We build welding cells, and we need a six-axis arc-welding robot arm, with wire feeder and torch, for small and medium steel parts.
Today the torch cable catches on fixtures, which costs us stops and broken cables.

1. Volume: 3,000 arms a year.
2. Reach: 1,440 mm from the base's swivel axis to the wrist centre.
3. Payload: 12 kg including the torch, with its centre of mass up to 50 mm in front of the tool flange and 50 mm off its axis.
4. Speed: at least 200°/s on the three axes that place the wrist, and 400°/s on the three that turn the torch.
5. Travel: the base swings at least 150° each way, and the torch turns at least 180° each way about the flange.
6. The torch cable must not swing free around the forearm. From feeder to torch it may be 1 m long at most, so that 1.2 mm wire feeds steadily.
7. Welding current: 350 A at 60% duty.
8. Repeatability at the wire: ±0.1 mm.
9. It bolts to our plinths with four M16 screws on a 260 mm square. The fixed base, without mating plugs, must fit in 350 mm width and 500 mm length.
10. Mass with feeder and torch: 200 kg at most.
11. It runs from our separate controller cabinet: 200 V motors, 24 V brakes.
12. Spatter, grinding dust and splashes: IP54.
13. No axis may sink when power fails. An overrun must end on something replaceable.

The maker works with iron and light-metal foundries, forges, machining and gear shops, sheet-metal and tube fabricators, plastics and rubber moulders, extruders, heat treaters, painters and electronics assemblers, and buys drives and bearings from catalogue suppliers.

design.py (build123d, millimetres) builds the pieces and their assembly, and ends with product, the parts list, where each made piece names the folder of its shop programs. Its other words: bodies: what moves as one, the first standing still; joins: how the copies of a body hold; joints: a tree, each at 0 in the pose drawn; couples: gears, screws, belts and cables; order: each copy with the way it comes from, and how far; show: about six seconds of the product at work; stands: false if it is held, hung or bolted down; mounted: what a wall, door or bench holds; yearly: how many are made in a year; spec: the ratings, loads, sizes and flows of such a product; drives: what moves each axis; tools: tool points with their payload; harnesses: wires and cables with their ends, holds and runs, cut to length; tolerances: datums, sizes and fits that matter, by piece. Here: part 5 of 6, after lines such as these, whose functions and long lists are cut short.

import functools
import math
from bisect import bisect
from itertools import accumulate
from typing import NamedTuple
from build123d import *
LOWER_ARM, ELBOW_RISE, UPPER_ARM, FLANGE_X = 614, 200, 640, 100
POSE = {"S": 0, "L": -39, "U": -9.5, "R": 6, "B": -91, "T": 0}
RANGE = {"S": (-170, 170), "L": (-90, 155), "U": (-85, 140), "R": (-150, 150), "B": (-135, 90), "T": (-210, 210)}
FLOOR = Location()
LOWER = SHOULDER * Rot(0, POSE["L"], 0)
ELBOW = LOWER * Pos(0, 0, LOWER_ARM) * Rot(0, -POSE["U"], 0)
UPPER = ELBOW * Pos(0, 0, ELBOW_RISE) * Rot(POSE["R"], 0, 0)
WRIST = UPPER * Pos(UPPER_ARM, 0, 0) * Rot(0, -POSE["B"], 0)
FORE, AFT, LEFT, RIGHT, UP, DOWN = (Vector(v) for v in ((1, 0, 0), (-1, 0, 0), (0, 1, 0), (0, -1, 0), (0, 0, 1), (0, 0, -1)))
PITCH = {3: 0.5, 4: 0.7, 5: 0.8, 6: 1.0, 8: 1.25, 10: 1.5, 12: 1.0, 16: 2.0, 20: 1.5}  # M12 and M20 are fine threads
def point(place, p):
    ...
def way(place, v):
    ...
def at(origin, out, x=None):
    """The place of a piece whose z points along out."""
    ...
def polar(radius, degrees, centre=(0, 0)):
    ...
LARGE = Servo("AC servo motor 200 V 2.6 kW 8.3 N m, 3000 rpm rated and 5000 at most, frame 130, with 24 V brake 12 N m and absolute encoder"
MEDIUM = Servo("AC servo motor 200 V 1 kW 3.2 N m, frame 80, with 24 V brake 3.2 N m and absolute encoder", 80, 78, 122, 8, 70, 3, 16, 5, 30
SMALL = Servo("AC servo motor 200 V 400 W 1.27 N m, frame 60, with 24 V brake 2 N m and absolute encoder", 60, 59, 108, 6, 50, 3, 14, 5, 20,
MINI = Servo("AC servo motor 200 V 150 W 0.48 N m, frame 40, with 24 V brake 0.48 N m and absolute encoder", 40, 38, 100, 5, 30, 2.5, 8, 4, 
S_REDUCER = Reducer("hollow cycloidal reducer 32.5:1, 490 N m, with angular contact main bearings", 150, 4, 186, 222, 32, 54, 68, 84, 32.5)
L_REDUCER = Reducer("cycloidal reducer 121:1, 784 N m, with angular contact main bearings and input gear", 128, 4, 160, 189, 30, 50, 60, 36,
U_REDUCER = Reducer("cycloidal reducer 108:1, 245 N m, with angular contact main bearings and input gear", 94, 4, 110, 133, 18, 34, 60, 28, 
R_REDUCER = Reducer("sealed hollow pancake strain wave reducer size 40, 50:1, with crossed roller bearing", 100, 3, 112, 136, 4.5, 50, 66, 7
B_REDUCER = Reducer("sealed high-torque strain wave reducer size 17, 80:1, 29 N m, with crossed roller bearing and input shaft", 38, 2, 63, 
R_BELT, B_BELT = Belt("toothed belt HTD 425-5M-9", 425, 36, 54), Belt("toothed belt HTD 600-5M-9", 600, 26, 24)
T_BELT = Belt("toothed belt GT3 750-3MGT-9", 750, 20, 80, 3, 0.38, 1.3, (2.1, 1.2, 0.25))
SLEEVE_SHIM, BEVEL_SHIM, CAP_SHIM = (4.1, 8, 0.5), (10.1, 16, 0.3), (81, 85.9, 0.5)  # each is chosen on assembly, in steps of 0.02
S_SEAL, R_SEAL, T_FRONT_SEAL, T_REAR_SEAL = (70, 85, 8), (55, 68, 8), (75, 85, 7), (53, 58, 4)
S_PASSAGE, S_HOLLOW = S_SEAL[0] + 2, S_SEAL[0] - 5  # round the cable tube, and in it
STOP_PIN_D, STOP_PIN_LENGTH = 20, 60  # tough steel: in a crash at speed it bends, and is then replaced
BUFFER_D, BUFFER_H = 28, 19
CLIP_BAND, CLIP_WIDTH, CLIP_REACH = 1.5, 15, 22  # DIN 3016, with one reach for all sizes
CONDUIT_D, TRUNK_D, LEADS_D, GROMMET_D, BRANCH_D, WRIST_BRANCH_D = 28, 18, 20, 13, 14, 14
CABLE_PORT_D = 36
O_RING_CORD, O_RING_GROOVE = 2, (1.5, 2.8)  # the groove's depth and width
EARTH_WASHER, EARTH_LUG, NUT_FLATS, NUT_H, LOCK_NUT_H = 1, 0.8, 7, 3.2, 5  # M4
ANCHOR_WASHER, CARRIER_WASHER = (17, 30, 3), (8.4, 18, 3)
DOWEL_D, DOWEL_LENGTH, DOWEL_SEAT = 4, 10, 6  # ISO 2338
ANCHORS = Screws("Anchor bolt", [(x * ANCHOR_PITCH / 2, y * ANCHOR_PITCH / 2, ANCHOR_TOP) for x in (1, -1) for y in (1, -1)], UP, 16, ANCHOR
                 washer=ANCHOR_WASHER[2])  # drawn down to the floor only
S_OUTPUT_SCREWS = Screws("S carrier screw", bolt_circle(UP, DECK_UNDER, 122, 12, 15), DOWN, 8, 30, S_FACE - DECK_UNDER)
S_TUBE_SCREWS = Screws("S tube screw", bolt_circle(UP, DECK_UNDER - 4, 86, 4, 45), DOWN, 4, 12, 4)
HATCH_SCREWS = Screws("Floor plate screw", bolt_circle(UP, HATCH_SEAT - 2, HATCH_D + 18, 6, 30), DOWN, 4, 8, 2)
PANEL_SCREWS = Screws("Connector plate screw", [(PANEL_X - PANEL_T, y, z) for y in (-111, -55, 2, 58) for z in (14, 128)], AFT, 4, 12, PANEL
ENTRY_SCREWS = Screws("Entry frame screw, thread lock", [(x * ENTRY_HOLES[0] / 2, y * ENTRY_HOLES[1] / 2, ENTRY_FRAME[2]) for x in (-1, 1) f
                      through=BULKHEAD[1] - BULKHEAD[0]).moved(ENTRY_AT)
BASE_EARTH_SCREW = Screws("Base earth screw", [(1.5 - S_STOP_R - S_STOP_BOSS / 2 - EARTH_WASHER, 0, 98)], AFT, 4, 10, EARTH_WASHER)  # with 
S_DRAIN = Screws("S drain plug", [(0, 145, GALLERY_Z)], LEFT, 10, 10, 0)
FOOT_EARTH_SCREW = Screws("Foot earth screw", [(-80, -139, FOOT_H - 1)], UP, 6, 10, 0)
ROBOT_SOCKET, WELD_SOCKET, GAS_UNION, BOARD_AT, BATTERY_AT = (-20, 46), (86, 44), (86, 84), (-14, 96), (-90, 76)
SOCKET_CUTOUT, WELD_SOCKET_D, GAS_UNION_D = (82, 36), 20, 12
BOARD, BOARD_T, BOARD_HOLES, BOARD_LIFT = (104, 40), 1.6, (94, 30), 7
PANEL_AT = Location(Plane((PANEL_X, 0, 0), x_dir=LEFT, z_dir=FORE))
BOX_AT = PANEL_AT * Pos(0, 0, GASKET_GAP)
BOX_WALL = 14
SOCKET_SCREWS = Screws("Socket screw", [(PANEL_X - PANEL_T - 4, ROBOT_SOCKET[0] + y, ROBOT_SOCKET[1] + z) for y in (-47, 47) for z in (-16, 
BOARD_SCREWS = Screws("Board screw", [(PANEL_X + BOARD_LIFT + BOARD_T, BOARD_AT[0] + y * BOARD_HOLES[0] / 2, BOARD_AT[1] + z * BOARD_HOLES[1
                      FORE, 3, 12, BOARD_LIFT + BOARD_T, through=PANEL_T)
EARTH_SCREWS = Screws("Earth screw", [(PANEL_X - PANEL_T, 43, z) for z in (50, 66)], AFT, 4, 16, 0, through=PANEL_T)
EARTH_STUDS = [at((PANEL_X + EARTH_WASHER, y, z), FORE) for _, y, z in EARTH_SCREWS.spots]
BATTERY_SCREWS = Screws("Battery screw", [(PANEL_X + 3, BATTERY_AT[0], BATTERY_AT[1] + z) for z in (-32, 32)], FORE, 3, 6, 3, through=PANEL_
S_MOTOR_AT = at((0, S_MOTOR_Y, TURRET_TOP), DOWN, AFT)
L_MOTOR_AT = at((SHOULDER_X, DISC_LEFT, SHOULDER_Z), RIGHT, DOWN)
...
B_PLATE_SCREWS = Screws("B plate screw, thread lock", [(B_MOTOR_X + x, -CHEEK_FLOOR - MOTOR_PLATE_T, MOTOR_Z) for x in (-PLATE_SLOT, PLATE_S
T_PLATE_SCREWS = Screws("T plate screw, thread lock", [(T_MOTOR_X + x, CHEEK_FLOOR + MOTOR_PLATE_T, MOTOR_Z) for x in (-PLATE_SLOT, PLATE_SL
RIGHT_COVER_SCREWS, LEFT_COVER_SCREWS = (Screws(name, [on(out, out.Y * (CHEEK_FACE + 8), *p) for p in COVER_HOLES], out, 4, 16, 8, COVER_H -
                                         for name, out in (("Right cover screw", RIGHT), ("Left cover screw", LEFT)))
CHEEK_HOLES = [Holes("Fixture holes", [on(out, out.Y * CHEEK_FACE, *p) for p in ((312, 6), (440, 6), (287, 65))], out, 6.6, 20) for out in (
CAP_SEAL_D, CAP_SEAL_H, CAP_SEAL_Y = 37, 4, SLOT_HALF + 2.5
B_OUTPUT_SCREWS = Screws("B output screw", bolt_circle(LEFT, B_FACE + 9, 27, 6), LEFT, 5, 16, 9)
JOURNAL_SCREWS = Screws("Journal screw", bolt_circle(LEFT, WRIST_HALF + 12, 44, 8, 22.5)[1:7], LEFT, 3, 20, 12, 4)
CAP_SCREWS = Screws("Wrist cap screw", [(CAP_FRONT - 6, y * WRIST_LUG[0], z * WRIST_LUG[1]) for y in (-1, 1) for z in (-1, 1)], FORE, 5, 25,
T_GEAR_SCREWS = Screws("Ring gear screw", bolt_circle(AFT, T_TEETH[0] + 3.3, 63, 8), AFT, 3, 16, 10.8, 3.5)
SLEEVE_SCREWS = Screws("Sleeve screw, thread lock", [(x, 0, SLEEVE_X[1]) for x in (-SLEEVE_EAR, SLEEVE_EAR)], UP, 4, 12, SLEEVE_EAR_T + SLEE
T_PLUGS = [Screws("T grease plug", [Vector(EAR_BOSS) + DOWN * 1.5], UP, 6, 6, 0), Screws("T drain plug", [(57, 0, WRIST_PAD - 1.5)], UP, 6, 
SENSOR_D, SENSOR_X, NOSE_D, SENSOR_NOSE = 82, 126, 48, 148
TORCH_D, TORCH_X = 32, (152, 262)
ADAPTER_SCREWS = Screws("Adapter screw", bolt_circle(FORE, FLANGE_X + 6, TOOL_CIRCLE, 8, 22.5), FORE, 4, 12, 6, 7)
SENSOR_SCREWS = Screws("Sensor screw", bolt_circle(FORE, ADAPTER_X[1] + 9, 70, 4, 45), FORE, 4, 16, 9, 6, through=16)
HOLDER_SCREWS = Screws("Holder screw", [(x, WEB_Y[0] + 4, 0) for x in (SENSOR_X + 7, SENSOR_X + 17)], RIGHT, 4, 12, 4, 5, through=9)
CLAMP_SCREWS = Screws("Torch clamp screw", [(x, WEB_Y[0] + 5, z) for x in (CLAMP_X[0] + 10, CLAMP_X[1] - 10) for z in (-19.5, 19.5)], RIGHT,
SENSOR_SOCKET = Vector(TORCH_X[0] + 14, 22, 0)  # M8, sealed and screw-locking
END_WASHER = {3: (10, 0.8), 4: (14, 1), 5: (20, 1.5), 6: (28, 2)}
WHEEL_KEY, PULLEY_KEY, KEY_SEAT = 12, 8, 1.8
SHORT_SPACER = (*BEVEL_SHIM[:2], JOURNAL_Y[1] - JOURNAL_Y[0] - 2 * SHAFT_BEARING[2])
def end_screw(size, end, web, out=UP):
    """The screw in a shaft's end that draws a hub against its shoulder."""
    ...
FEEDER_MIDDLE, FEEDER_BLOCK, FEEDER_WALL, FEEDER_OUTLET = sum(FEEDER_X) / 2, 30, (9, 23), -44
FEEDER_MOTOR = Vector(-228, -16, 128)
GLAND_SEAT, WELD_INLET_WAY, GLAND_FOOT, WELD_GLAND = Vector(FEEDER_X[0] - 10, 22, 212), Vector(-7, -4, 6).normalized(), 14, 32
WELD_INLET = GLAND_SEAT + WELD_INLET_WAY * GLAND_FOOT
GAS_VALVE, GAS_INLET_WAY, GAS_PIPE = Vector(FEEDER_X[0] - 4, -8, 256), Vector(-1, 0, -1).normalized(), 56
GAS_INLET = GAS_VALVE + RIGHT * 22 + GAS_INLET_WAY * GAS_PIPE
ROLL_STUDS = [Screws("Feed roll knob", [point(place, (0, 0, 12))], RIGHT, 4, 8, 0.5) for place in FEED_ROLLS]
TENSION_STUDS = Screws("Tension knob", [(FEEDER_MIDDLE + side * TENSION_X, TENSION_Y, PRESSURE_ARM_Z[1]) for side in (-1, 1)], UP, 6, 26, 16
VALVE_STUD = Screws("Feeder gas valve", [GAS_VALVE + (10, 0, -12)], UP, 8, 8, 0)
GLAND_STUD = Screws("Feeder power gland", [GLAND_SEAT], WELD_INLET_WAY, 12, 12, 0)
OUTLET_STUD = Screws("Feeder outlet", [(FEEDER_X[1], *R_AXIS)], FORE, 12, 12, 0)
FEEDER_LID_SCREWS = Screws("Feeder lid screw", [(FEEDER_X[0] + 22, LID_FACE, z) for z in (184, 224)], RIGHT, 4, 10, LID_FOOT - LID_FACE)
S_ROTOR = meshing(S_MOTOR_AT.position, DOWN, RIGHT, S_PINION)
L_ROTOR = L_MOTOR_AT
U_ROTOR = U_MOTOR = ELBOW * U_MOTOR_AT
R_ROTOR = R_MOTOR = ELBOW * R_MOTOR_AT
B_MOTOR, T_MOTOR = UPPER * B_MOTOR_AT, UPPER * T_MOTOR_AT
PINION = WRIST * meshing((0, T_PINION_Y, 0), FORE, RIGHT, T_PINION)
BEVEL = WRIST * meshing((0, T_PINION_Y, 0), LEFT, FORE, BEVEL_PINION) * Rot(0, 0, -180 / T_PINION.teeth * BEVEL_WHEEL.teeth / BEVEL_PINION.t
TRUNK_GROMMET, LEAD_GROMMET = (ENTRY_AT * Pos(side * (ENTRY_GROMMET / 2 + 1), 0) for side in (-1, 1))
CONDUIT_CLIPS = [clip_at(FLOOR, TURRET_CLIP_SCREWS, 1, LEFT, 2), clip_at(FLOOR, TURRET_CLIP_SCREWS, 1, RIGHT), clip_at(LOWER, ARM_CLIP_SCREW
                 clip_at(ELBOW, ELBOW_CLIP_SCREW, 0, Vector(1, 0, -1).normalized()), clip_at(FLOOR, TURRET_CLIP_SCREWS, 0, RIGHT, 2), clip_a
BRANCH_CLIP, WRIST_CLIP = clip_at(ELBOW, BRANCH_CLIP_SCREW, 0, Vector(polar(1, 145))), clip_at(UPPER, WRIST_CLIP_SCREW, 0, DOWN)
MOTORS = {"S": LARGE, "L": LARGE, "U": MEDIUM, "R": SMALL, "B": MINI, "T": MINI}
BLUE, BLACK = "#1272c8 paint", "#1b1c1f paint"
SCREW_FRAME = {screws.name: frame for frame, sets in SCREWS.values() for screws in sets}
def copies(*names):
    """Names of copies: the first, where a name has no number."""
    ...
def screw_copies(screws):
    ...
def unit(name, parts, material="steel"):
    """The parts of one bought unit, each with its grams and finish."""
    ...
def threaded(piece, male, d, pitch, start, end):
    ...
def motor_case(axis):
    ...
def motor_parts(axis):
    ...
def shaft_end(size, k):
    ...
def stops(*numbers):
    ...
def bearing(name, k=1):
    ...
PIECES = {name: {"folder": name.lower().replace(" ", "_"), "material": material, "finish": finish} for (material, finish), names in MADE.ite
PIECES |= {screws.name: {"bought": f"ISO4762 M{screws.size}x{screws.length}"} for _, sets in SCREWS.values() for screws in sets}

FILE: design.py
PIECES |= {"Dowel pin": {"bought": f"ISO2338 {DOWEL_D}x{DOWEL_LENGTH}"}, "Shaft bearing inner": {"bought": "BEARING 6000"}, "Shaft bearing outer": {"bought": "BEARING 6000"}}
PIECES |= {"Earth nut": {"bought": "ISO4032 M4"}, "Earth lock nut": {"bought": "ISO10511 M4"}, "Anchor washer": {"bought": "ISO7089 M16"},
           "U carrier washer": {"bought": "hardened washer {} x {} x {}, 45 HRC".format(*CARRIER_WASHER), "material": "steel", "finish": BLUE}}
# The flanges of the main axes carry their torque by friction (0.15, degreased), on screws of class 12.9:
#   L carrier  80 N m, 43 kN each: slips at 2,550 N m against a peak of 1,600
#   U carrier  40 N m, 27 kN each: slips at 1,070 N m against 600; its washers press 140 MPa on the aluminium
#   L case     18 N m, 12 kN each: slips at 2,500 N m; the heads press 175 MPa
#   S carrier and S case, on iron and steel, take 40 and 80 N m, and the U case 9
for strong in (S_OUTPUT_SCREWS, S_CASE_SCREWS, L_OUTPUT_SCREWS, L_CASE_SCREWS, U_OUTPUT_SCREWS, U_CASE_SCREWS):
    PIECES[strong.name]["bought"] += " class 12.9"
for flush in (S_DRAIN, L_DRAIN, U_DRAIN, *R_PLUGS, B_PLUGS, *T_PLUGS):
    PIECES |= threaded(unit(f"taper screw plug M{flush.size} with hexagon socket", {flush.name: (round(0.005 * flush.size ** 3, 1), "zinc steel")}), True, flush.size, PITCH[flush.size], -flush.length, 0)
for shim_name, (shim_bore, shim_d, shim_t) in {"Sleeve shim": SLEEVE_SHIM, "Bevel shim": BEVEL_SHIM, "Cap shim": CAP_SHIM, "Short spacer": SHORT_SPACER}.items():
    PIECES[shim_name] = {"bought": f"shim washer {shim_bore:.0f} x {shim_d:.0f} x {shim_t}, chosen on assembly", "material": "steel", "finish": "steel"}
for painted in (L_CASE_SCREWS, U_OUTPUT_SCREWS, *ARM_PLUGS, SHIELD_SCREWS, GUARD_SCREWS, HOOD_SCREWS, SIDE_COVER_SCREWS, RIGHT_COVER_SCREWS, LEFT_COVER_SCREWS, CAP_SCREWS):
    PIECES[painted.name]["finish"] = BLUE
for size, (washer_d, washer_t) in END_WASHER.items():
    PIECES |= {f"End screw M{size}, thread lock": {"bought": f"ISO4762 M{size}x{end_screw(size, 0, 0).length}"},
               f"End washer M{size}": {"bought": f"wide washer {size + 0.3} x {washer_d} x {washer_t}", "material": "steel", "finish": "zinc steel"}}
for axis, servo in MOTORS.items():
    PIECES |= unit(servo.name, {part: (servo.grams * share, finish) for part, share, finish in zip(motor_parts(axis), (0.55, 0.2, 0.05, 0.2), (BLACK, BLACK, "#26282c plastic", "steel"))})
for sealed, pilot_d in {"S": S_REDUCER.body, "L": L_REDUCER.body, "U": U_REDUCER.body, "R": R_REDUCER.body, "S tube": S_PASSAGE}.items():
    PIECES[f"{sealed} O-ring"] = {"bought": f"ORING {pilot_d - 2 * O_RING_GROOVE[0]:g}x{O_RING_CORD}"}
for seal_name, (seal_bore, seal_d, seal_width) in {"S oil seal": S_SEAL, "R oil seal": R_SEAL, "T front seal": T_FRONT_SEAL, "T rear seal": T_REAR_SEAL}.items():
    PIECES[seal_name] = {"bought": f"radial shaft seal {seal_bore} x {seal_d} x {seal_width}, NBR", "material": "rubber NBR", "finish": "black rubber"}
FEEDER_UNIT = "four-roll robot wire feeder with gas valve and lid, on its insulating plate"
for fitting, *fitting_look, fitting_material in ((ROLL_STUDS[0], 3, "black plastic", "plastic"), (TENSION_STUDS, 25, "aluminium", "aluminium"), (VALVE_STUD, 140, "nickel", "brass"),
                                                 (GLAND_STUD, 70, "black plastic", "brass"), (OUTLET_STUD, 40, "black plastic", "brass")):
    PIECES |= threaded(unit(FEEDER_UNIT, {fitting.name: fitting_look}, fitting_material), True, fitting.size, PITCH[fitting.size], -fitting.length, 0)
ENTRY_UNIT = "split cable entry frame size 16, IP54, with gasket and two slit strain relief grommets"
PIECES |= {
    **unit(S_REDUCER.name, {"S reducer carrier": (7200, "steel"), "S reducer case": (6400, "steel"), "S reducer input": (950, "steel")}),
    **unit(L_REDUCER.name, {"L reducer carrier": (4700, "steel"), "L reducer case": (4330, "steel"), "L reducer input": (270, "steel")}),
    **unit(U_REDUCER.name, {"U reducer carrier": (2100, "steel"), "U reducer case": (1600, BLUE), "U reducer input": (130, "steel")}),
    **unit(R_REDUCER.name, {"R reducer case": (2400, "steel"), "R reducer output": (1700, "steel"), "R wave generator": (700, "steel")}),
    **unit(B_REDUCER.name, {"B reducer case": (480, "steel"), "B reducer output": (190, "steel"), "B wave generator": (90, "steel")}),
    **unit("ball bearing 6816, 80 x 100 x 10", {"S gear bearing inner": (57, "steel"), "S gear bearing outer": (95, "steel")}),
    **unit("ball bearing 6810-2RS C3, 50 x 65 x 7", {"B support bearing inner": (20, "steel"), "B support bearing outer": (32, "steel")}),
    **unit("crossed roller bearing CRBS 708, 70 x 86 x 8", {"T bearing inner": (42, "steel"), "T bearing outer": (66, "steel")}),
    **unit(R_BELT.name, {"R belt": (16, "black rubber")}, "rubber"),
    **unit(B_BELT.name, {"B belt": (22, "black rubber")}, "rubber"),
    **unit(T_BELT.name, {"T belt": (18, "black rubber")}, "rubber"),
    "Anchor bolt": {"bought": "floor anchor screw M16, strength 12.9", "material": "steel", "finish": "blackened steel"},
    **unit(f"parallel key DIN 6885 B 3 x 3 x {WHEEL_KEY}", {"Wheel key": (0.8, "steel")}),
    **unit(f"parallel key DIN 6885 B 3 x 3 x {PULLEY_KEY}", {"Pulley key": (0.6, "steel")}),
    **unit(f"end cap seal {CAP_SEAL_D} x {CAP_SEAL_H}, NBR on a steel cup", {"Cap seal": (5, "black rubber")}, "rubber NBR"),
    **unit(f"urethane sleeve {STOP_PIN_D} x {BUFFER_D} x {BUFFER_H}, 90 Shore A", {"Stop buffer": (7, "black rubber")}, "polyurethane rubber"),
    **unit("serrated earthing washer M4", {"Earth washer": (0.2, "zinc steel")}),
    **threaded(unit("rubber bumper 25 x 20 with M5 stud", {"Guard bumper": (16, "black rubber")}, "rubber NBR"), True, GUARD_BUMPER.size, PITCH[GUARD_BUMPER.size], -GUARD_BUMPER.length, 0),
    **unit(f"blanking plug for a hole of {WINDOW_D}, NBR", {"Window plug": (10, "black rubber")}, "rubber NBR"),
    **unit(f"blanking plug for a hole of {CHEEK_HOLES[0].d}, NBR", {"Cheek plug": (0.5, "black rubber")}, "rubber NBR"),
    **unit(f"pipe clip DIN 3016, {CONDUIT_D} x 15", {"Conduit clip": (22, "zinc steel")}),
    **unit(f"pipe clip DIN 3016, {BRANCH_D} x 15", {"Branch clip": (12, "zinc steel")}),
    **unit(f"pipe clip DIN 3016, {WRIST_BRANCH_D} x 15", {"Wrist clip": (10, "zinc steel")}),
    **unit(f"slit cable grommet {CABLE_PORT_D} x {GROMMET_D}, NBR", {"Harness grommet": (17, "black rubber")}, "rubber NBR"),
    **unit(ENTRY_UNIT, {"Entry frame": (70, "black plastic")}, "nylon PA6"),
    **unit(ENTRY_UNIT, {"Trunk grommet": (28, "black rubber"), "Lead grommet": (28, "black rubber")}, "rubber NBR"),
    **unit("oblong membrane grommet for a slot of 92 x 24 in a wall of 1, NBR", {"Window grommet": (6, "black rubber")}, "rubber NBR"),
    **unit("heavy-duty bulkhead socket with power and signal modules, 250 V 16 A", {"Robot cable socket": (260, "grey paint")}, "aluminium"),
    **threaded(unit("insulated welding panel socket 35-70, 400 A", {"Welding socket": (110, "black plastic")}, "brass"), True, WELD_SOCKET_D, PITCH[WELD_SOCKET_D], 0, BOX_WALL),
    **threaded(unit("push-in bulkhead union for 6 mm hose", {"Gas union": (22, "brass")}, "brass"), True, GAS_UNION_D, PITCH[GAS_UNION_D], 0, 16),
    **unit(f"spacer sleeve 3.2 x 6 x {BOARD_LIFT}", {"Board spacer": (1.2, "brass")}, "brass"),

    **unit("spacer sleeve {} x {} x {}".format(*REEL_SPACER), {"Reel spacer": (11, "zinc steel")}),
    **unit("encoder backup battery, primary cell ER6V 3.6 V in its holder, with leads", {"Encoder battery": (24, "black plastic")}, "plastic"),
    **unit(FEEDER_UNIT, {"Wire feeder": (1200, "aluminium"), "Rear pressure arm": (60, BLACK), "Front pressure arm": (60, BLACK)}, "aluminium"),
    **unit(FEEDER_UNIT, {"Drive roll": (65, "steel"), "Pressure roll": (65, "steel")}),
    **unit(FEEDER_UNIT, {"Feeder lid": (35, "black plastic")}, "plastic"),
    **unit("worm gear motor 24 V 70 W for the wire feeder", {"Feeder motor": (1500, BLACK)}),
    **unit("cable coupler, 6 poles, in its boot", {"Feeder coupler": (45, "#7fd04a plastic")}, "plastic"),
    **unit("torch shock sensor with through bore, 24 V break contact", {"Shock sensor": (330, "steel"), "Shock sensor nose": (110, "black plastic")}),
    **unit("air-cooled robot MIG torch 350 A, neck 31 degrees, with locating groove and M8 sensor socket", {"Torch body": (380, "black plastic"), "Torch neck": (150, "black plastic"), "Gas nozzle": (50, "nickel"), "Contact tip": (11, "copper")}, "copper")}

RIGHT_PLUGS, LEFT_PLUGS = ([f"Window plug-{side + 1}", *(f"Cheek plug-{3 * side + k}" for k in (1, 2, 3))] for side in (0, 1))
FEEDER_PARTS = ["Wire feeder", *(f"{part}-{k}" for part in ("Drive roll", "Pressure roll", "Tension knob") for k in (1, 2)), *(f"Feed roll knob-{k}" for k in (1, 2, 3, 4)), "Rear pressure arm", "Front pressure arm",
                "Feeder gas valve", "Feeder power gland", "Feeder outlet"]
CARRIER_WASHERS = [f"U carrier washer-{k + 1}" for k in range(len(U_OUTPUT_SCREWS.spots))]
BODIES = {
    "base": ["Base"],
    "turret": ["Turret", "S reducer case", "S O-ring", "S gear bearing outer", "S oil seal", *motor_case("S"), *motor_case("L"), "L reducer carrier", "Cable guard", "Conduit hood",
               "Clip post-1", "Clip post-2", "Conduit clip-1", "Conduit clip-2", "Conduit clip-6", "Conduit clip-7", *stops(2, 3),
               "Reel arm", "Reel stem", "Dowel pin-5", "Dowel pin-6", *(f"Reel {part}-{k}" for part in ("spacer", "spool", "disc") for k in (1, 2))],
    "S gear": ["S reducer input", "S centre gear", "S gear bearing inner"],
    "S rotor": ["S motor rotor", "S pinion", *shaft_end(6, 1)],
    "lower arm": ["Lower arm", "L reducer case", "L O-ring", "U reducer carrier", "Conduit shield", "Conduit clip-3", "Conduit clip-4", *CARRIER_WASHERS],
    "L rotor": ["L motor rotor", "L reducer input", *shaft_end(6, 2)],
    "elbow": ["Elbow housing", "U reducer case", "U O-ring", *motor_case("U"), *motor_case("R"), "R reducer case", "R O-ring", "Gear cover", "R oil seal", "Elbow cover", "Conduit clip-5", "Branch clip", "Harness grommet",
              "R motor flange", "R belt", "Dowel pin-1", "Dowel pin-2", *stops(4, 5), "Feeder bracket", *FEEDER_PARTS, "Feeder lid", "Feeder motor", "Feeder coupler"],
    "U rotor": ["U motor rotor", "U reducer input", *shaft_end(5, 1)],
    "upper arm": ["Upper arm", "R reducer output", "R cable tube", "Right cheek cover", "Left cheek cover", "Cheek gasket-1", "Cheek gasket-2", "Motor plate-1", "Motor plate-2", *motor_case("B"), *motor_case("T"),
                  "B belt", "T belt", "B reducer case", "B support bearing outer", "Bearing retainer", "R bell mouth", "Cable guide", "Window grommet", "Mouth seal", "Wrist clip", *RIGHT_PLUGS, *LEFT_PLUGS],
    "R input": ["R wave generator", "R driven pulley"],
    "R rotor": ["R motor rotor", "R motor pulley", *shaft_end(5, 2)],
    "wrist": ["Wrist body", "B reducer output", "Wrist journal", "B support bearing inner", "Pinion sleeve", "Sleeve shim-1", "Sleeve shim-2", "Cap shim", "Cap seal", *(f"Shaft bearing outer-{k}" for k in (1, 2, 3, 4)),
              "T bearing outer", "T rear seal", "T front seal", "Wrist cap"],
    "B input": ["B wave generator", "B driven pulley", *shaft_end(4, 1)],
    "B rotor": ["B motor rotor", "B motor pulley", *shaft_end(3, 1)],
    "flange": ["Tool flange", "Dowel pin-3", "Dowel pin-4", "T ring gear", "T bearing inner", "Torch adapter", "Shock sensor", "Shock sensor nose", "Torch holder", "Torch clamp", "Torch body", "Torch neck", "Gas nozzle", "Contact tip"],
    "T pinion": ["T pinion shaft", "Bevel wheel", "Wheel key", "Long spacer", "Shaft bearing inner-1", "Shaft bearing inner-2", *shaft_end(4, 3)],
    "T input": ["Bevel pinion shaft", "T driven pulley", "Pulley key", "Bevel shim", "Short spacer", "Shaft bearing inner-3", "Shaft bearing inner-4", *shaft_end(4, 2)],
    "T rotor": ["T motor rotor", "T motor pulley", *shaft_end(3, 2)]}

PRESSED = [("S gear bearing inner", "S centre gear"), ("S oil seal", "Turret"), ("R cable tube", "Upper arm"), ("R oil seal", "Gear cover"), ("Harness grommet", "Elbow housing"),
           ("B support bearing outer", "Upper arm"), ("T rear seal", "Wrist body"), ("T front seal", "Wrist cap"), ("Cap seal", "Wrist body"), ("Window grommet", "Cable guide"), ("Mouth seal", "Upper arm"),
           ("Shaft bearing outer-1", "Pinion sleeve"), ("Shaft bearing outer-2", "Pinion sleeve"), ("Shaft bearing outer-3", "Wrist journal"), ("Shaft bearing outer-4", "Wrist journal"),
           ("Dowel pin-1", "Elbow housing"), ("Dowel pin-2", "Elbow housing"), ("Dowel pin-3", "Tool flange"), ("Dowel pin-4", "Torch holder"), ("Dowel pin-5", "Reel stem"), ("Dowel pin-6", "Reel stem"),
           *((plug, "Upper arm") for plug in RIGHT_PLUGS + LEFT_PLUGS),
           *((f"Stop pin-{k}", casting) for k, casting in enumerate(("Base", "Turret", "Turret", "Elbow housing", "Elbow housing"), 1)), *(stops(k)[::-1] for k in range(1, 6))]
SNAPPED = [("Bell mouth-1", "S cable tube"), ("Bell mouth-2", "S cable tube"), ("R bell mouth", "R cable tube")]


def hinge(name, carrier, moves, place):
    limits = {"range": [end - POSE[name] for end in RANGE[name]]} if name in RANGE else {}
    return {"name": name, "type": "hinge", "on": carrier, "moves": moves, "at": place.position, "axis": way(place, UP), **limits}


def couple(follows, drive, follower, driver, **how):
    return {"follows": follows, "drive": drive, "between": copies(follower, driver), **how}


def put(names, frame=None, out=None, travel=60):
    step = {"put": copies(*([names] if isinstance(names, str) else names))}
    return step | {"from": way(frame, out), "travel": travel} if frame else step


def lead_in(name, frame, *moves):
    return {"put": copies(name), "path": [way(frame, move) for move in moves]}


def screw_in(screws, travel=0):
    return put(screw_copies(screws), SCREW_FRAME[screws.name], screws.out, travel or screws.length + screws.sink + 10)


def each(names, frame, out, travel=60):
    return [put(name, frame, out, travel) for name in names]


def group(name, *steps):
    return {"group": name, "steps": list(steps)}


def wrist_motor(axis, place, plate, screws, end):
    return group(f"{axis} drive", put(motor_parts(axis)), put(plate, place, UP), screw_in(screws, 110), *each([f"{axis} motor pulley", *shaft_end(3, end)], place, UP))


ORDER = [
    # The swivel is built upside down on the turret.
    group("S reducer", put(["S reducer carrier", "S reducer case", "S reducer input"]), put("S O-ring", FLOOR, UP), put("S centre gear", FLOOR, UP), screw_in(S_GEAR_SCREWS), put(bearing("S gear bearing"), FLOOR, UP)),
    group("swivel", put("Turret"), put("S oil seal", FLOOR, DOWN, 80), put("@S reducer", FLOOR, DOWN, 120), screw_in(S_CASE_SCREWS), screw_in(S_STOP_BOLT)),
    group("S tube", put("S cable tube"), put("S tube O-ring", FLOOR, UP, 150)),
    group("foot", put("Base"), screw_in(FOOT_EARTH_SCREW), *each(stops(1), FLOOR, UP), put("@swivel", FLOOR, UP, 120), screw_in(S_OUTPUT_SCREWS, 130), put("@S tube", FLOOR, DOWN, 240), screw_in(S_TUBE_SCREWS, 110),
          put("Bell mouth-1", FLOOR, DOWN, 110), lead_in("Bell mouth-2", FLOOR, UP * 14, LEFT * 200), screw_in(S_DRAIN),
          put(["Reel spacer-1", "Reel spacer-2"], FLOOR, UP), lead_in("Reel arm", FLOOR, UP * 3, LEFT * 200), screw_in(REEL_ARM_SCREWS),
          put("Earth washer-3", FLOOR, AFT, 170), screw_in(BASE_EARTH_SCREW, 170), put(["Welding socket", "Gas union"], FLOOR, AFT)),
    put("@foot"),  # onto an open stand, which leaves the hatch free
    group("S drive", put(motor_parts("S")), *each(["S pinion", *shaft_end(6, 1)], S_ROTOR, UP)),
    put("@S drive", FLOOR, UP, 420), screw_in(S_MOTOR_SCREWS, 180), screw_in(S_PLUG),
    # Shoulder and lower arm
    group("L drive", put(motor_parts("L")), *each(["L reducer input", *shaft_end(6, 2)], L_ROTOR, UP, 90)),
    put(["L reducer carrier", "L reducer case"], FLOOR, RIGHT, 140), screw_in(L_OUTPUT_SCREWS), put("@L drive", FLOOR, LEFT, 180), screw_in(L_MOTOR_SCREWS, 180), screw_in(L_DRAIN),
    put("L O-ring", FLOOR, RIGHT, 100), *each(stops(2, 3), FLOOR, RIGHT),
    put("Lower arm", FLOOR, RIGHT, 140), screw_in(L_CASE_SCREWS), screw_in(ARM_PLUGS[0]),
    # The wrist's shafts, on the bench
    group("pinion cartridge", put("Pinion sleeve"), put(bearing("Shaft bearing", 2), PINION, UP), put("T pinion shaft", PINION, UP), put("Long spacer", PINION, DOWN), put(bearing("Shaft bearing", 1), PINION, DOWN),
          put("Wheel key", PINION, FORE, 20), *each(["Bevel wheel", *shaft_end(4, 3)], PINION, DOWN)),
    group("journal", put("Wrist journal"), put(bearing("Shaft bearing", 3), BEVEL, DOWN), *each(["Bevel shim", "Bevel pinion shaft"], BEVEL, DOWN), put("Short spacer", BEVEL, UP),
          put(bearing("Shaft bearing", 4), BEVEL, UP), put("Pulley key", BEVEL, FORE, 40)),
    group("flange", put("Tool flange"), put("Dowel pin-3", WRIST, FORE), put(bearing("T bearing"), WRIST, AFT), put("T ring gear", WRIST, AFT), screw_in(T_GEAR_SCREWS)),
    # The upper arm takes the wrist, its drives and the R reducer.
    wrist_motor("B", B_MOTOR, "Motor plate-1", B_MOTOR_SCREWS, 1), wrist_motor("T", T_MOTOR, "Motor plate-2", T_MOTOR_SCREWS, 2),
    group("R reducer", put(["R reducer case", "R reducer output", "R wave generator"]), put("R O-ring", ELBOW, AFT)),
    group("cable guide", put("Cable guide"), put("Window grommet", UPPER, RIGHT), put("Mouth seal", UPPER, FORE)),
    # Each belt goes on slack; its motor is then drawn back with a spring balance, and screwed fast.
    group("upper arm", put("Upper arm"), put(RIGHT_PLUGS[1:], UPPER, RIGHT), put(LEFT_PLUGS[1:], UPPER, LEFT), put("R cable tube", UPPER, AFT), put(bearing("B support bearing"), UPPER, LEFT),
          put("Bearing retainer", UPPER, LEFT), screw_in(RETAINER_SCREWS),
          put("@R reducer", UPPER, AFT, 130), screw_in(R_OUTPUT_SCREWS, 540), put("@cable guide", UPPER, FORE, 540), put("Wrist body", UPPER, FORE, 140),
          put(["B reducer case", "B reducer output", "B wave generator"], UPPER, RIGHT), screw_in(B_CASE_SCREWS), screw_in(B_PLUGS), screw_in(B_OUTPUT_SCREWS, 140), put("Cap seal", UPPER, LEFT, 80),
          # The sleeve is turned until the spur mesh is just free, and then screwed fast.
          put(["Sleeve shim-1", "Sleeve shim-2"], WRIST, FORE), put("@pinion cartridge", WRIST, FORE, 80), *each(["T rear seal", "@flange"], WRIST, FORE), screw_in(SLEEVE_SCREWS, 70),
          *each(["Cap shim", "Wrist cap"], WRIST, FORE), screw_in(CAP_SCREWS), put("T front seal", WRIST, FORE), *map(screw_in, T_PLUGS),
          put("@journal", UPPER, LEFT), screw_in(JOURNAL_SCREWS),
          put("@B drive", UPPER, RIGHT, 130), *each(["B belt", "B driven pulley", *shaft_end(4, 1)], UPPER, RIGHT), screw_in(B_PLATE_SCREWS)),
    # The elbow takes the upper arm and the R and U drives.
    group("gear cover", put("Gear cover"), put("R oil seal", ELBOW, AFT)),
    group("R drive", put("R motor flange"), put(motor_parts("R"), ELBOW, AFT), screw_in(R_MOTOR_SCREWS, 130), *each(["R motor pulley", *shaft_end(5, 2), "R belt"], ELBOW, FORE)),
    group("elbow", put("Elbow housing"), put(["Dowel pin-1", "Dowel pin-2"], ELBOW, AFT), screw_in(U_DRAIN),
          put("@upper arm", ELBOW, FORE, 180), screw_in(R_CASE_SCREWS, 100), *(screw_in(plug, 100) for plug in R_PLUGS), put("R driven pulley", ELBOW, AFT), screw_in(R_PULLEY_SCREWS, 50),
          # The R belt is led onto the open driven pulley by hand, tensioned, and turned through before the cover goes on.
          put("@R drive", ELBOW, AFT), screw_in(R_FLANGE_SCREWS), put("@gear cover", ELBOW, AFT, 130), screw_in(GEAR_COVER_SCREWS), put("R bell mouth", ELBOW, AFT)),
    group("U reducer", put(["U reducer carrier", "U reducer case"]), put("U O-ring", ELBOW, LEFT)),
    group("U drive", put(motor_parts("U")), *each(["U reducer input", *shaft_end(5, 1)], U_ROTOR, UP, 90)),
    group("arm", put("@elbow"), put("@U reducer", ELBOW, RIGHT, 120), screw_in(U_CASE_SCREWS), put("@U drive", ELBOW, LEFT, 160), screw_in(U_MOTOR_SCREWS, 140), *each(stops(4, 5), ELBOW, RIGHT)),
    put("@arm", ELBOW, LEFT, 120), put(CARRIER_WASHERS, LOWER, RIGHT), screw_in(U_OUTPUT_SCREWS), screw_in(ARM_PLUGS[1]),
    # Welding equipment. Torch neck, nozzle and tip screw on; here they are one unit with the body
    put("Feeder bracket", ELBOW, AFT), screw_in(BRACKET_SCREWS), put(FEEDER_PARTS, ELBOW, UP), screw_in(FEEDER_SCREWS, 130), put("Feeder motor", ELBOW, LEFT, 130), screw_in(FEEDER_DRIVE_SCREWS),
    put("Feeder coupler", ELBOW, RIGHT, 90), screw_in(COUPLER_SCREW), put("Feeder lid", ELBOW, RIGHT), screw_in(FEEDER_LID_SCREWS),
    group("torch holder", put("Torch holder"), put("Dowel pin-4", WRIST, LEFT)),
    put("Torch adapter", WRIST, FORE), screw_in(ADAPTER_SCREWS), put(["Shock sensor", "Shock sensor nose"], WRIST, FORE), screw_in(SENSOR_SCREWS), put("@torch holder", WRIST, RIGHT), screw_in(HOLDER_SCREWS),
    put(["Torch body", "Torch neck", "Gas nozzle", "Contact tip"], WRIST, LEFT), put("Torch clamp", WRIST, LEFT), screw_in(CLAMP_SCREWS),
    # Clips, harness and covers. Clips, grommet and entry frame go on with the harness; here they come just before it
    {"put": copies("Entry frame", "Trunk grommet", "Lead grommet"), "path": [AFT * 60, UP * 20 + RIGHT * 15, AFT * 90]}, screw_in(ENTRY_SCREWS, 170),
    # Both bundles are tied to the reel on the bench, and go up the tube ahead of it. The trunk is coiled on the ledge
    # while the reel hangs under the hatch, and the welding leads on the floor before the lower disc goes on.
    group("reel", put("Reel stem"), put("Dowel pin-5", FLOOR, DOWN), put("Dowel pin-6", FLOOR, UP), *each(["Reel spool-2", "Reel disc-2", "Reel spool-1"], FLOOR, DOWN), screw_in(SPOOL_SCREWS)),
    put("@reel", FLOOR, DOWN, 250), screw_in(STEM_SCREWS), put("Reel disc-1", FLOOR, DOWN), screw_in(DISC_SCREWS),
    put(["Clip post-1", "Clip post-2"], FLOOR, UP), put(["Conduit clip-1", "Conduit clip-6"], FLOOR, UP), put(["Conduit clip-2", "Conduit clip-7"], FLOOR, UP), screw_in(TURRET_CLIP_SCREWS),
    put("Harness grommet", ELBOW, AFT, 30), put("Branch clip", ELBOW, UP), screw_in(BRANCH_CLIP_SCREW),
    lead_in("Wrist clip", UPPER, LEFT * 12, UP * 29, LEFT * 160), screw_in(WRIST_CLIP_SCREW, 160),
    put(["Conduit clip-3", "Conduit clip-4", "Conduit clip-5"], FLOOR, RIGHT), screw_in(ARM_CLIP_SCREWS), screw_in(ELBOW_CLIP_SCREW),
    put("Floor plate", FLOOR, DOWN), screw_in(HATCH_SCREWS),
    group("connector plate", put("Connector plate"), put("Robot cable socket", FLOOR, AFT), screw_in(SOCKET_SCREWS),
          screw_in(EARTH_SCREWS), *(put([f"Earth {part}-{k}" for k in (1, 2)], FLOOR, FORE) for part in ("washer", "nut", "lock nut")),
          put([f"Board spacer-{k}" for k in (1, 2, 3, 4)], FLOOR, FORE), put("Encoder board", FLOOR, FORE), screw_in(BOARD_SCREWS), put("Encoder battery", FLOOR, FORE), screw_in(BATTERY_SCREWS)),
    put("Connector gasket", FLOOR, AFT), put("@connector plate", FLOOR, AFT), screw_in(PANEL_SCREWS),
    put(["Cable guard", "Conduit hood"], FLOOR, UP), *map(screw_in, (GUARD_SCREWS, GUARD_BUMPER, HOOD_SCREWS)), put("Conduit shield", LOWER, FORE), screw_in(SHIELD_SCREWS),
    put("Elbow cover", ELBOW, RIGHT), screw_in(SIDE_COVER_SCREWS), put("@T drive", UPPER, LEFT, 130),
    *each([RIGHT_PLUGS[0], "Cheek gasket-1", "Right cheek cover"], UPPER, RIGHT), screw_in(RIGHT_COVER_SCREWS),
    *each([LEFT_PLUGS[0], "T belt", "T driven pulley", *shaft_end(4, 2)], UPPER, LEFT), screw_in(T_PLATE_SCREWS), *each(["Cheek gasket-2", "Left cheek cover"], UPPER, LEFT), screw_in(LEFT_COVER_SCREWS),
    # On site
    *(lead_in(f"Anchor {part}-{k}", FLOOR, UP * 60, LEFT * 2 * y) for k, (_, y, _) in enumerate(ANCHORS.spots, 1) for part in ("washer", "bolt"))]


# ---------------------------------------------------------------- Wiring
# The controller stands in a cabinet of its own; its cable ends at the robot cable socket.
# Rails:   200 V three-phase from the six servo amplifiers, 13.5 A to S and to L, 5.7 A to U, 2.5 A to R, 1.6 A to B and to T.
#          24 V from the brake outputs, 0.9 A to S and to L, 0.4 A or less to the others; the stop circuit cuts both rails, and the brakes close.
#          5 V, 0.6 A from the servo control board, through the fuse of the encoder board to the six encoders; 3.6 V from the battery to their backup line.
#          24 V from the welding interface, 3 A to the feeder's motor and 0.2 A to its gas valve; the shock sensor's contact goes to a safety input.
#          Up to 36 V and 350 A at 60% duty from the welding supply, which heats like 270 A without end, through the welding socket, the feeder and the torch.
# Cables:  each motor, brake and encoder and the feeder coupler by the Motor harness; current and gas by the Welding leads and the Torch cable.
#          Each encoder's screen goes by its drain wire to FG on the encoder board, which its four screws join to the earthed connector plate.
MOTOR_WIRES = {LARGE: (2.5, 13.5, 1.5, 0.9), MEDIUM: (1.5, 5.7, 0.5, 0.4), SMALL: (0.5, 2.5, 0.25, 0.4), MINI: (0.25, 1.6, 0.25, 0.25)}  # mm2 and amps of a phase, and of the brake
FEEDER_WIRES = [("FEED+", "red", 3), ("FEED-", "black", 3), ("VALVE+", "orange", 0.2), ("VALVE-", "grey", 0.2), ("SHOCK1", "white", 0.02), ("SHOCK2", "violet", 0.02)]
EARTH_WIRE = [("PE", "2.5 mm2 green-yellow", 0)]
ENCODER_AMPS, WELD_AMPS = 0.1, 270
CLIPS_ON, BOARD_ON = screw_copies(ELBOW_CLIP_SCREW)[0], screw_copies(BATTERY_SCREWS)[0]  # the steps after which harnesses are laid
REEL_ON = screw_copies(SPOOL_SCREWS)[0]  # and tied to the reel
CONDUIT, LEADS_CONDUIT = "conduit 21", "conduit 23"
# In the loop tray each bundle lies as a clock spring, which S winds and unwinds; a supple shrink sleeve makes it slide and spring open.
# From its spool upward it turns with the turret, and is neither twisted nor flexed.
COIL = [(81, 228), (81, 269), (94, 305), (102, 338), (101, 9), (91, 42), (76, 79), (58, 125), (49, 186), (55, 250), (72, 299), (82, 340), (70, 20)]  # radius, degrees
TRUNK_COIL, LEADS_COIL = 850, 840
STEM_TIES = {"stem foot": 120, "stem head": 200}
STEM_RUN = STEM_TIES["stem head"] - STEM_TIES["stem foot"]
TORSION_RATINGS = {"encoder cable": 450, "PTFE wire": 1300, "welding strand": 450, "gas hose": 330}  # degrees a metre each way, as bought
# The nets of the encoder board's plugs, pin by pin
ENCODER_INLET = ["+5V_IN", *(f"{axis}_A" for axis in MOTORS), "GND", *(f"{axis}_B" for axis in MOTORS)]
ENCODER_OUTLETS = {plug: [net for axis in axes for net in ("+5V", f"{axis}_A", "BACKUP")] + [net for axis in axes for net in ("GND", f"{axis}_B", "FG")] for plug, axes in (("J2", "SLU"), ("J3", "RBT"))}


def wire_end(copy, by, frame, spot, out, **more):
    return {"on": copies(copy)[0], "by": by, "at": point(frame, spot), "out": way(frame, out), **{key: way(frame, v) if isinstance(v, Vector) else v for key, v in more.items()}}


def socket_end(by, x, y, **more):
    return wire_end("Robot cable socket", by, PANEL_AT * Pos(*ROBOT_SOCKET), (x, y, 4), UP, row=FORE, **more)


def motor_ends(axis, place, plugs, **more):
    return {f"{axis} {name}": wire_end(f"{axis} motor {part}", plug, place, mouth, FORE, row=UP if more else LEFT, keyed="by its label and the length of its branch", **more)
            for name, part, plug, mouth in zip(("power", "encoder"), ("brake", "encoder"), plugs, MOTORS[axis].sockets)}


def clip_hold(copy, place, d):
    return {"by": copies(copy)[0], "at": point(place, (CLIP_REACH, 0, d / 2 + CLIP_BAND)), "along": way(place, LEFT)}


def conduit_hold(k):
    return clip_hold(f"Conduit clip-{k}", CONDUIT_CLIPS[k - 1], CONDUIT_D)


def breakout(frame, spot, along):
    return {"at": point(frame, spot), "along": way(frame, Vector(along).normalized())}


def run(start, length, frame, spots, stop, cover=None):
    return {"via": [start, length, *(point(frame, spot) for spot in spots), stop], **({"cover": cover} if cover else {})}


def torsion_ratings(*kinds):
    return {"torsion_rating_degrees_a_metre": {kind: TORSION_RATINGS[kind] for kind in kinds}}


def reel_holds(side, d):
    """The ties that hold a bundle beside its spool, over or under the upper disc, and on the stem."""
    ties = {"spool": ("Reel disc-2", (SPOOL_X, side * TIE_Y, TIERS[1] - REEL_T / 2 + side * (REEL_T + d + 1) / 2), AFT),
            **{name: ("Reel stem-1", (STEM_X - (STEM[0] + d) / 2, side * (d + 1) / 2, z), UP) for name, z in STEM_TIES.items()}}
    return {name: {"tie": copy, "after": REEL_ON, **breakout(FLOOR, spot, along)} for name, (copy, spot, along) in ties.items()}


def coil(tier, side, d):
    """A bundle's way in its tier; side 1 winds anticlockwise."""
    return [(*polar(radius, side * degrees), TIERS[tier] + d / 2) for radius, degrees in COIL]


def motor_wires(plug, k, axis):
    """Phases, earth and brake are loose fine-stranded wires, which bear the flexing of S and the twist of R better than a sheathed cable."""
    size, amps, brake_size, brake_amps = MOTOR_WIRES[MOTORS[axis]]
    phases = [(f"{axis}_U", size, "red", amps), (f"{axis}_V", size, "white", amps), (f"{axis}_W", size, "blue", amps), ("PE", size, "green-yellow", 0)]
    wires = [*phases, *((f"{axis}_BRAKE{pole}", brake_size, colour, brake_amps) for pole, colour in (("+", "brown"), ("-", "black")))]
    return [[net, f"{plug}.{6 * k + pin}", f"{axis} power.{pin}", f"{mm2} mm2 flex PTFE torsion 600 V {colour}", amps] for pin, (net, mm2, colour, amps) in enumerate(wires, 1)]


def encoder_cable(k, axis):
    plug = "J2" if k < 3 else "J3"
    pins = [3 * (k % 3) + column + row for column in (1, 2, 3) for row in (0, 9)]
    cores = [[ENCODER_OUTLETS[plug][pin - 1], str(pin), str(n), colour, ENCODER_AMPS if n < 3 else 0.01] for n, (pin, colour) in enumerate(zip(pins, ("red", "black", "blue", "white", "orange", "grey")), 1)]
    return {"kind": "6x0.14 screened twisted-pair torsion robot cable", "d": 4.2, "from": plug, "to": f"{axis} encoder", "cores": cores}


SERVICE_LOOPS = {"arm power": [(-230, -70, 26), (-220, -88, 44), (-204, -56, 48)], "wrist power": [(-228, 8, 22), (-220, -30, 18), (-206, -52, 28)], "feeder": [(-230, -96, 72), (-214, -66, 84)],
                 "elbow power": [(-230, -46, 84), (-210, -52, 90)], "J2": [(-222, -34, 116), (-214, -10, 90), (-206, -22, 56)], "J3": [(-222, 34, 112), (-214, 16, 86), (-206, -16, 56)]}
MOTOR_HARNESS = {
    "name": "Motor harness", "after": CLIPS_ON, **torsion_ratings("encoder cable", "PTFE wire"),

    "ends": {"arm power": socket_end("Mega-Fit 2x6", -19, -9), "wrist power": socket_end("Micro-Fit 2x9", 22, -9),
             "feeder": socket_end("Micro-Fit 2x3", -32, 9, keyed="by its label"), "elbow power": socket_end("Mini-Fit 2x3", -16, 9),
             **{plug: {"board": "Encoder board-1", "ref": plug, "keyed": "by its label"} for plug in ENCODER_OUTLETS},
             **motor_ends("S", S_MOTOR_AT, ("M17 6", "M12 8"), exit=RIGHT), **motor_ends("L", L_MOTOR_AT, ("M17 6", "M12 8"), exit=RIGHT), **motor_ends("U", U_MOTOR, ("M17 6", "M12 8"), exit=LEFT),
             **motor_ends("R", R_MOTOR, ("Micro-Fit 2x3", "Nano-Fit 2x3")), **motor_ends("B", B_MOTOR, ("Micro-Fit 2x3", "Nano-Fit 2x3"), exit=RIGHT), **motor_ends("T", T_MOTOR, ("Micro-Fit 2x3", "Nano-Fit 2x3")),
             "coupler": wire_end("Feeder coupler", "Micro-Fit 2x3", ELBOW, COUPLER_AT + (-24, -8, -12), AFT, row=UP)},
    "holds": {"box": {"by": "Trunk grommet-1", **breakout(TRUNK_GROMMET, (0, 0, 9), DOWN)}, **reel_holds(1, TRUNK_D), "turret": conduit_hold(6),
              "SL": breakout(FLOOR, (-150, 22, 326), (1, 0.4, 0.5)), "L": breakout(FLOOR, (62, 58, 348), (1, 1.2, 0)),
              "shelf": conduit_hold(1), "arm": conduit_hold(3), "elbow": conduit_hold(5),
              "port": {"by": "Harness grommet-1", **breakout(ELBOW, (HOUSING_BACK + 4, *CABLE_PORT), AFT)}, "bracket": clip_hold("Branch clip", BRANCH_CLIP, BRANCH_D),
              "U": breakout(ELBOW, (60, 58, 110), DOWN), "BT": clip_hold("Wrist clip", WRIST_CLIP, WRIST_BRANCH_D)},
    # The slack in the box lets the connector plate come 80 off; the trunk takes the upper tier of the loop tray.
    "runs": [*(run(plug, 175, FLOOR, spots, "box", None if plug in ENCODER_OUTLETS else "sleeve") for plug, spots in SERVICE_LOOPS.items()),
             run("box", TRUNK_COIL, FLOOR, [(-104, -43, 55), *coil(1, 1, TRUNK_D)], "spool", "shrink"),
             run("spool", 100, FLOOR, [(2, 27, 64), (-6, 13, 88)], "stem foot", "braid"), run("stem foot", STEM_RUN, FLOOR, [], "stem head", "braid"),
             run("stem head", 180, FLOOR, [(-16, 9, 240), (-48, 8, 259), (-90, 6, 253)], "turret", "braid"),
             run("turret", 135, FLOOR, [(-172, 8, 254), (-178, 14, 292)], "SL", "braid"),
             run("SL", 92, FLOOR, [], "S power", "sleeve"), run("SL", 112, FLOOR, [], "S encoder"),
             run("SL", 242, FLOOR, [(-80, 22, 316), (-10, 18, 330)], "L", "braid"), run("L", 118, FLOOR, [], "L power", "sleeve"), run("L", 148, FLOOR, [], "L encoder"),
             run("turret", 246, FLOOR, [(-188, -10, 243), (-208, -55, 244), (-186, -100, 244)], "shelf", CONDUIT),
             run("shelf", 785, FLOOR, [(-30, -118, 232), (52, -121, 227), (123, -130, 262), (150, -130, 335), (138, -130, 426), (93, -134, 500), (14, -152, 572)], "arm", CONDUIT),
             run("arm", 525, LOWER, [(-60, -188, 452), (-48, -212, 541), (-8, -204, 617), (42, -180, 667)], "elbow", CONDUIT),
             run("elbow", 225, ELBOW, [(150, -162, 192), (174, -136, 196), (166, -114, 166), (125, -112, 150)], "port", "braid"),
             run("port", 108, ELBOW, [], "R power", "sleeve"), run("port", 132, ELBOW, [], "R encoder"),
             run("port", 180, ELBOW, [(36, -100, 144), (2, -84, 116), (4, -83, 84)], "coupler", "sleeve"),
             run("port", 180, ELBOW, [(20, -106, 150), (-28, -66, 160)], "bracket", "braid"),
             run("bracket", 155, ELBOW, [(16, 36, 168), (46, 58, 148)], "U", "braid"), run("U", 110, ELBOW, [], "U power", "sleeve"), run("U", 110, ELBOW, [], "U encoder"),
             run("bracket", 400, UPPER, [(10, 8, -24), (60, 4, -12), (130, -12, -2), *WINDOW_WAY], "BT", "conduit 10"),
             run("BT", 125, UPPER, [(378, -50, 30), (377, -26, 68)], "B power", "sleeve"), run("BT", 150, UPPER, [(380, -54, 34), (374, -30, 70), (374, 0, 72)], "B encoder"),
             run("BT", 215, UPPER, [(378, -48, 26), (354, -46, 44), (308, -46, 44), (288, -24, 48)], "T power", "sleeve"), run("BT", 205, UPPER, [(380, -55, 32), (354, -56, 58), (308, -56, 60), (287, -38, 54)], "T encoder")],
    "wires": [*([net, f"feeder.{pin}", f"coupler.{pin}", f"AWG22 PTFE {colour}", amps] for pin, (net, colour, amps) in enumerate(FEEDER_WIRES, 1)),
              *(wire for plug, axes in (("arm power", "SL"), ("elbow power", "U"), ("wrist power", "RBT")) for k, axis in enumerate(axes) for wire in motor_wires(plug, k, axis))],
    "cables": [encoder_cable(k, axis) for k, axis in enumerate(MOTORS)]}

# The welding current goes in four supple strands, which are crimped into one sleeve at each end.
STRANDS, STRAND = {str(k + 1): polar(5.5, 90 * k + 45) for k in range(4)}, "16 mm2 flex silicone torsion black"


def weld_end(copy, place):
    return wire_end(copy, "screw", place, (0, 0, 0), UP, amps=400, mm2=70, pins={pin: point(place, spot) for pin, spot in STRANDS.items()})


def leads_tail(forward):
    """Where the welding leads stand off the lower arm, seen from the elbow."""
    return [point(ELBOW.inverse() * LOWER, (x + forward, -168, z)) for x, z in ((-108, 434), (-139, 509), (-174, 576), (-214, 648))]


WELDING_LEADS = {
    "name": "Welding leads", "after": CLIPS_ON, **torsion_ratings("welding strand", "gas hose"),
    "ends": {"socket": weld_end("Welding socket", BOX_AT * Pos(*WELD_SOCKET, 20)), "union": wire_end("Gas union", "fitting", BOX_AT, (*GAS_UNION, 16), UP),
             "terminal": weld_end("Feeder power gland", ELBOW * at(WELD_INLET, WELD_INLET_WAY)), "valve": wire_end("Feeder gas valve", "fitting", ELBOW, GAS_INLET, GAS_INLET_WAY)},
    "holds": {"box": {"by": "Lead grommet-1", **breakout(LEAD_GROMMET, (0, 0, 9), DOWN)}, **reel_holds(-1, LEADS_D),
              "turret": conduit_hold(7), "shelf": conduit_hold(2), "arm": conduit_hold(4),
              "gland": {"by": "Feeder power gland-1", **breakout(ELBOW, WELD_INLET + WELD_INLET_WAY * (WELD_GLAND - 6), WELD_INLET_WAY)}},
    "runs": [run("socket", 124, FLOOR, [(-214, 48, 44)], "box"), run("union", 138, FLOOR, [(-218, 54, 70)], "box"),
             run("box", LEADS_COIL, FLOOR, [(-104, 25, 30), *coil(0, -1, LEADS_D)], "spool", "shrink"),
             run("spool", 124, FLOOR, [(0, -29, 44), (-10, -15, 72)], "stem foot", "braid"), run("stem foot", STEM_RUN, FLOOR, [], "stem head", "braid"),
             run("stem head", 235, FLOOR, [(-9, -12, 248), (-32, 0, 280), (-66, 28, 278), (-100, 47, 255)], "turret", "braid"),
             run("turret", 385, FLOOR, [(-214, 26, 244), (-246, -52, 244), (-208, -132, 245)], "shelf", LEADS_CONDUIT),
             run("shelf", 780, FLOOR, [(-10, -164, 224), (66, -165, 220), (128, -165, 254), (158, -165, 322), (151, -165, 394), (106, -165, 459), (21, -167, 537)], "arm", LEADS_CONDUIT),
             # The cable in its conduit and the hose leave the arm side by side, and part in the air. The conduit goes on to the feeder
             # in a round loop, with the slack for the whole range of U
             run("arm", 912, ELBOW, [*leads_tail(0), (-365, -150, 100), (-420, -115, 160), (-400, -65, 235), (-320, -15, 272)], "gland", CONDUIT),
             run("gland", WELD_GLAND - 8, ELBOW, [], "terminal"),
             run("arm", 742, ELBOW, [*leads_tail(22), (-262, -130, 110), (-282, -70, 170)], "valve")],
    "wires": [["WELD", f"socket.{pin}", f"terminal.{pin}", STRAND, WELD_AMPS / len(STRANDS)] for pin in STRANDS],
    "cables": [{"kind": "black PU hose 6x4", "d": 6, "from": "union", "to": "valve"}]}

TORCH_PINS = {**STRANDS, "5": (9, 0), "6": (-9, 0)}
TORCH_CABLE = {
    "name": "Torch cable", "after": CLIPS_ON,
    "ends": {name: wire_end(copy, "lead", frame, (x, 0, z), out, pins={pin: point(frame, (x, u, z + v)) for pin, (u, v) in TORCH_PINS.items()})
             for name, copy, frame, x, z, out in (("feeder", "Feeder outlet", ELBOW, FEEDER_OUTLET, ELBOW_RISE, FORE), ("torch", "Torch body", WRIST, TORCH_X[0], 0, AFT))},
    "runs": [run("feeder", 850, UPPER, [(70, -4, -6), (194, 4, -8), (400, 0, -8), (540, 0, 4), (615, 0, 4), (644, 0, -45)], "torch", "braid")],
    "wires": [*(["WELD", f"feeder.{pin}", f"torch.{pin}", STRAND, WELD_AMPS / len(STRANDS)] for pin in STRANDS),
              *([net, f"feeder.{pin}", f"torch.{pin}", f"AWG24 PTFE {colour}", amps] for pin, (net, colour, amps) in enumerate(FEEDER_WIRES[4:], 5))],
    "cables": [{"kind": "PTFE hose, wire liner", "d": 5, "from": "feeder", "to": "torch"}]}


def jumper(name, after, start, stop, length, frame, spots, wires, cover=None):
    """A harness of one run; its wires are (net, size and colour, amps), pin to like pin."""
    return {"name": name, "after": after, "ends": {"a": start, "b": stop}, "runs": [run("a", length, frame, spots, "b", cover)],
            "wires": [[net, f"a.{pin}", f"b.{pin}", size, amps] for pin, (net, size, amps) in enumerate(wires, 1)]}


def earth_end(k, out):
    return wire_end(f"Earth nut-{k}", "ring M4", FLOOR, point(EARTH_STUDS[k - 1], (0, 0, NUT_H)), out, row=FORE)


HARNESSES = [
    MOTOR_HARNESS, WELDING_LEADS, TORCH_CABLE,
    jumper("Encoder inlet", BOARD_ON, socket_end("Micro-Fit 2x7", 6, 9), {"board": "Encoder board-1", "ref": "J1"}, 75, PANEL_AT, [(-14, 74, 44)],
           [(net, "AWG24 PTFE " + {"N": "red", "D": "black", "A": "blue", "B": "white"}[net[-1]], 0.01 if net[-2] == "_" else 6 * ENCODER_AMPS) for net in ENCODER_INLET], "twisted"),
    jumper("Battery lead", BOARD_ON, wire_end("Encoder battery", "lead", PANEL_AT * Pos(*BATTERY_AT), (0, 20, 18), UP, row=LEFT, pitch=2), {"board": "Encoder board-1", "ref": "J4"}, 65, PANEL_AT, [(-70, 104, 36)],
           [("CELL1", "AWG24 red", 0.01), ("GND", "AWG24 black", 0.01)], "twisted"),
    jumper("Earth lead", BOARD_ON, socket_end("screw", 32, 9), earth_end(1, DOWN), 90, PANEL_AT, [(32, 34, 30)], EARTH_WIRE),
    jumper("Base earth lead", CLIPS_ON, earth_end(2, UP), wire_end("Base earth screw", "ring M4", FLOOR, BASE_EARTH_SCREW.spots[0], LEFT, row=AFT),
           190, FLOOR, [(-246, 46, 98), (-216, 70, 122), (-176, 62, 116), (-182, 34, 100)], EARTH_WIRE),
    jumper("Feeder lead", CLIPS_ON, wire_end("Feeder coupler", "Micro-Fit 2x3", ELBOW, COUPLER_AT + (-24, -18, -12), AFT, row=UP, keyed="by its label"),
           wire_end("Wire feeder", "M12 power 6", ELBOW, (FEEDER_X[1] - 14, -17, ELBOW_RISE + 22), RIGHT, row=FORE, exit=DOWN), 220, ELBOW, [(20, -90, 75), (-20, -64, 98), (-66, -50, 150)],
           [(net, f"AWG22 PTFE {colour}", amps) for net, colour, amps in FEEDER_WIRES], "sleeve"),
    jumper("Feeder motor lead", CLIPS_ON, wire_end("Wire feeder", "screw", ELBOW, (FEEDER_X[0] + 12, FEEDER_WALL[1], ELBOW_RISE - 20), LEFT, row=FORE, pitch=5),
           wire_end("Feeder motor", "lead", ELBOW, FEEDER_MOTOR + (42, 23, 0), LEFT, row=FORE, pitch=3), 112, ELBOW, [(-190, 54, 156)], [(net, f"AWG20 {colour}", amps) for net, colour, amps in FEEDER_WIRES[:2]], "sleeve"),
    jumper("Shock sensor lead", CLIPS_ON, wire_end("Shock sensor", "lead", WRIST, (SENSOR_X, *polar(33, 65)), FORE, row=UP, pitch=2),
           wire_end("Torch body", "M8 3", WRIST, SENSOR_SOCKET, LEFT, row=FORE, exit=UP), 70, WRIST, [],
           [(net, f"AWG24 PTFE {colour}", amps) for net, colour, amps in FEEDER_WIRES[4:]], "sleeve")]  # the sleeve is of silicone on glass braid, against spatter
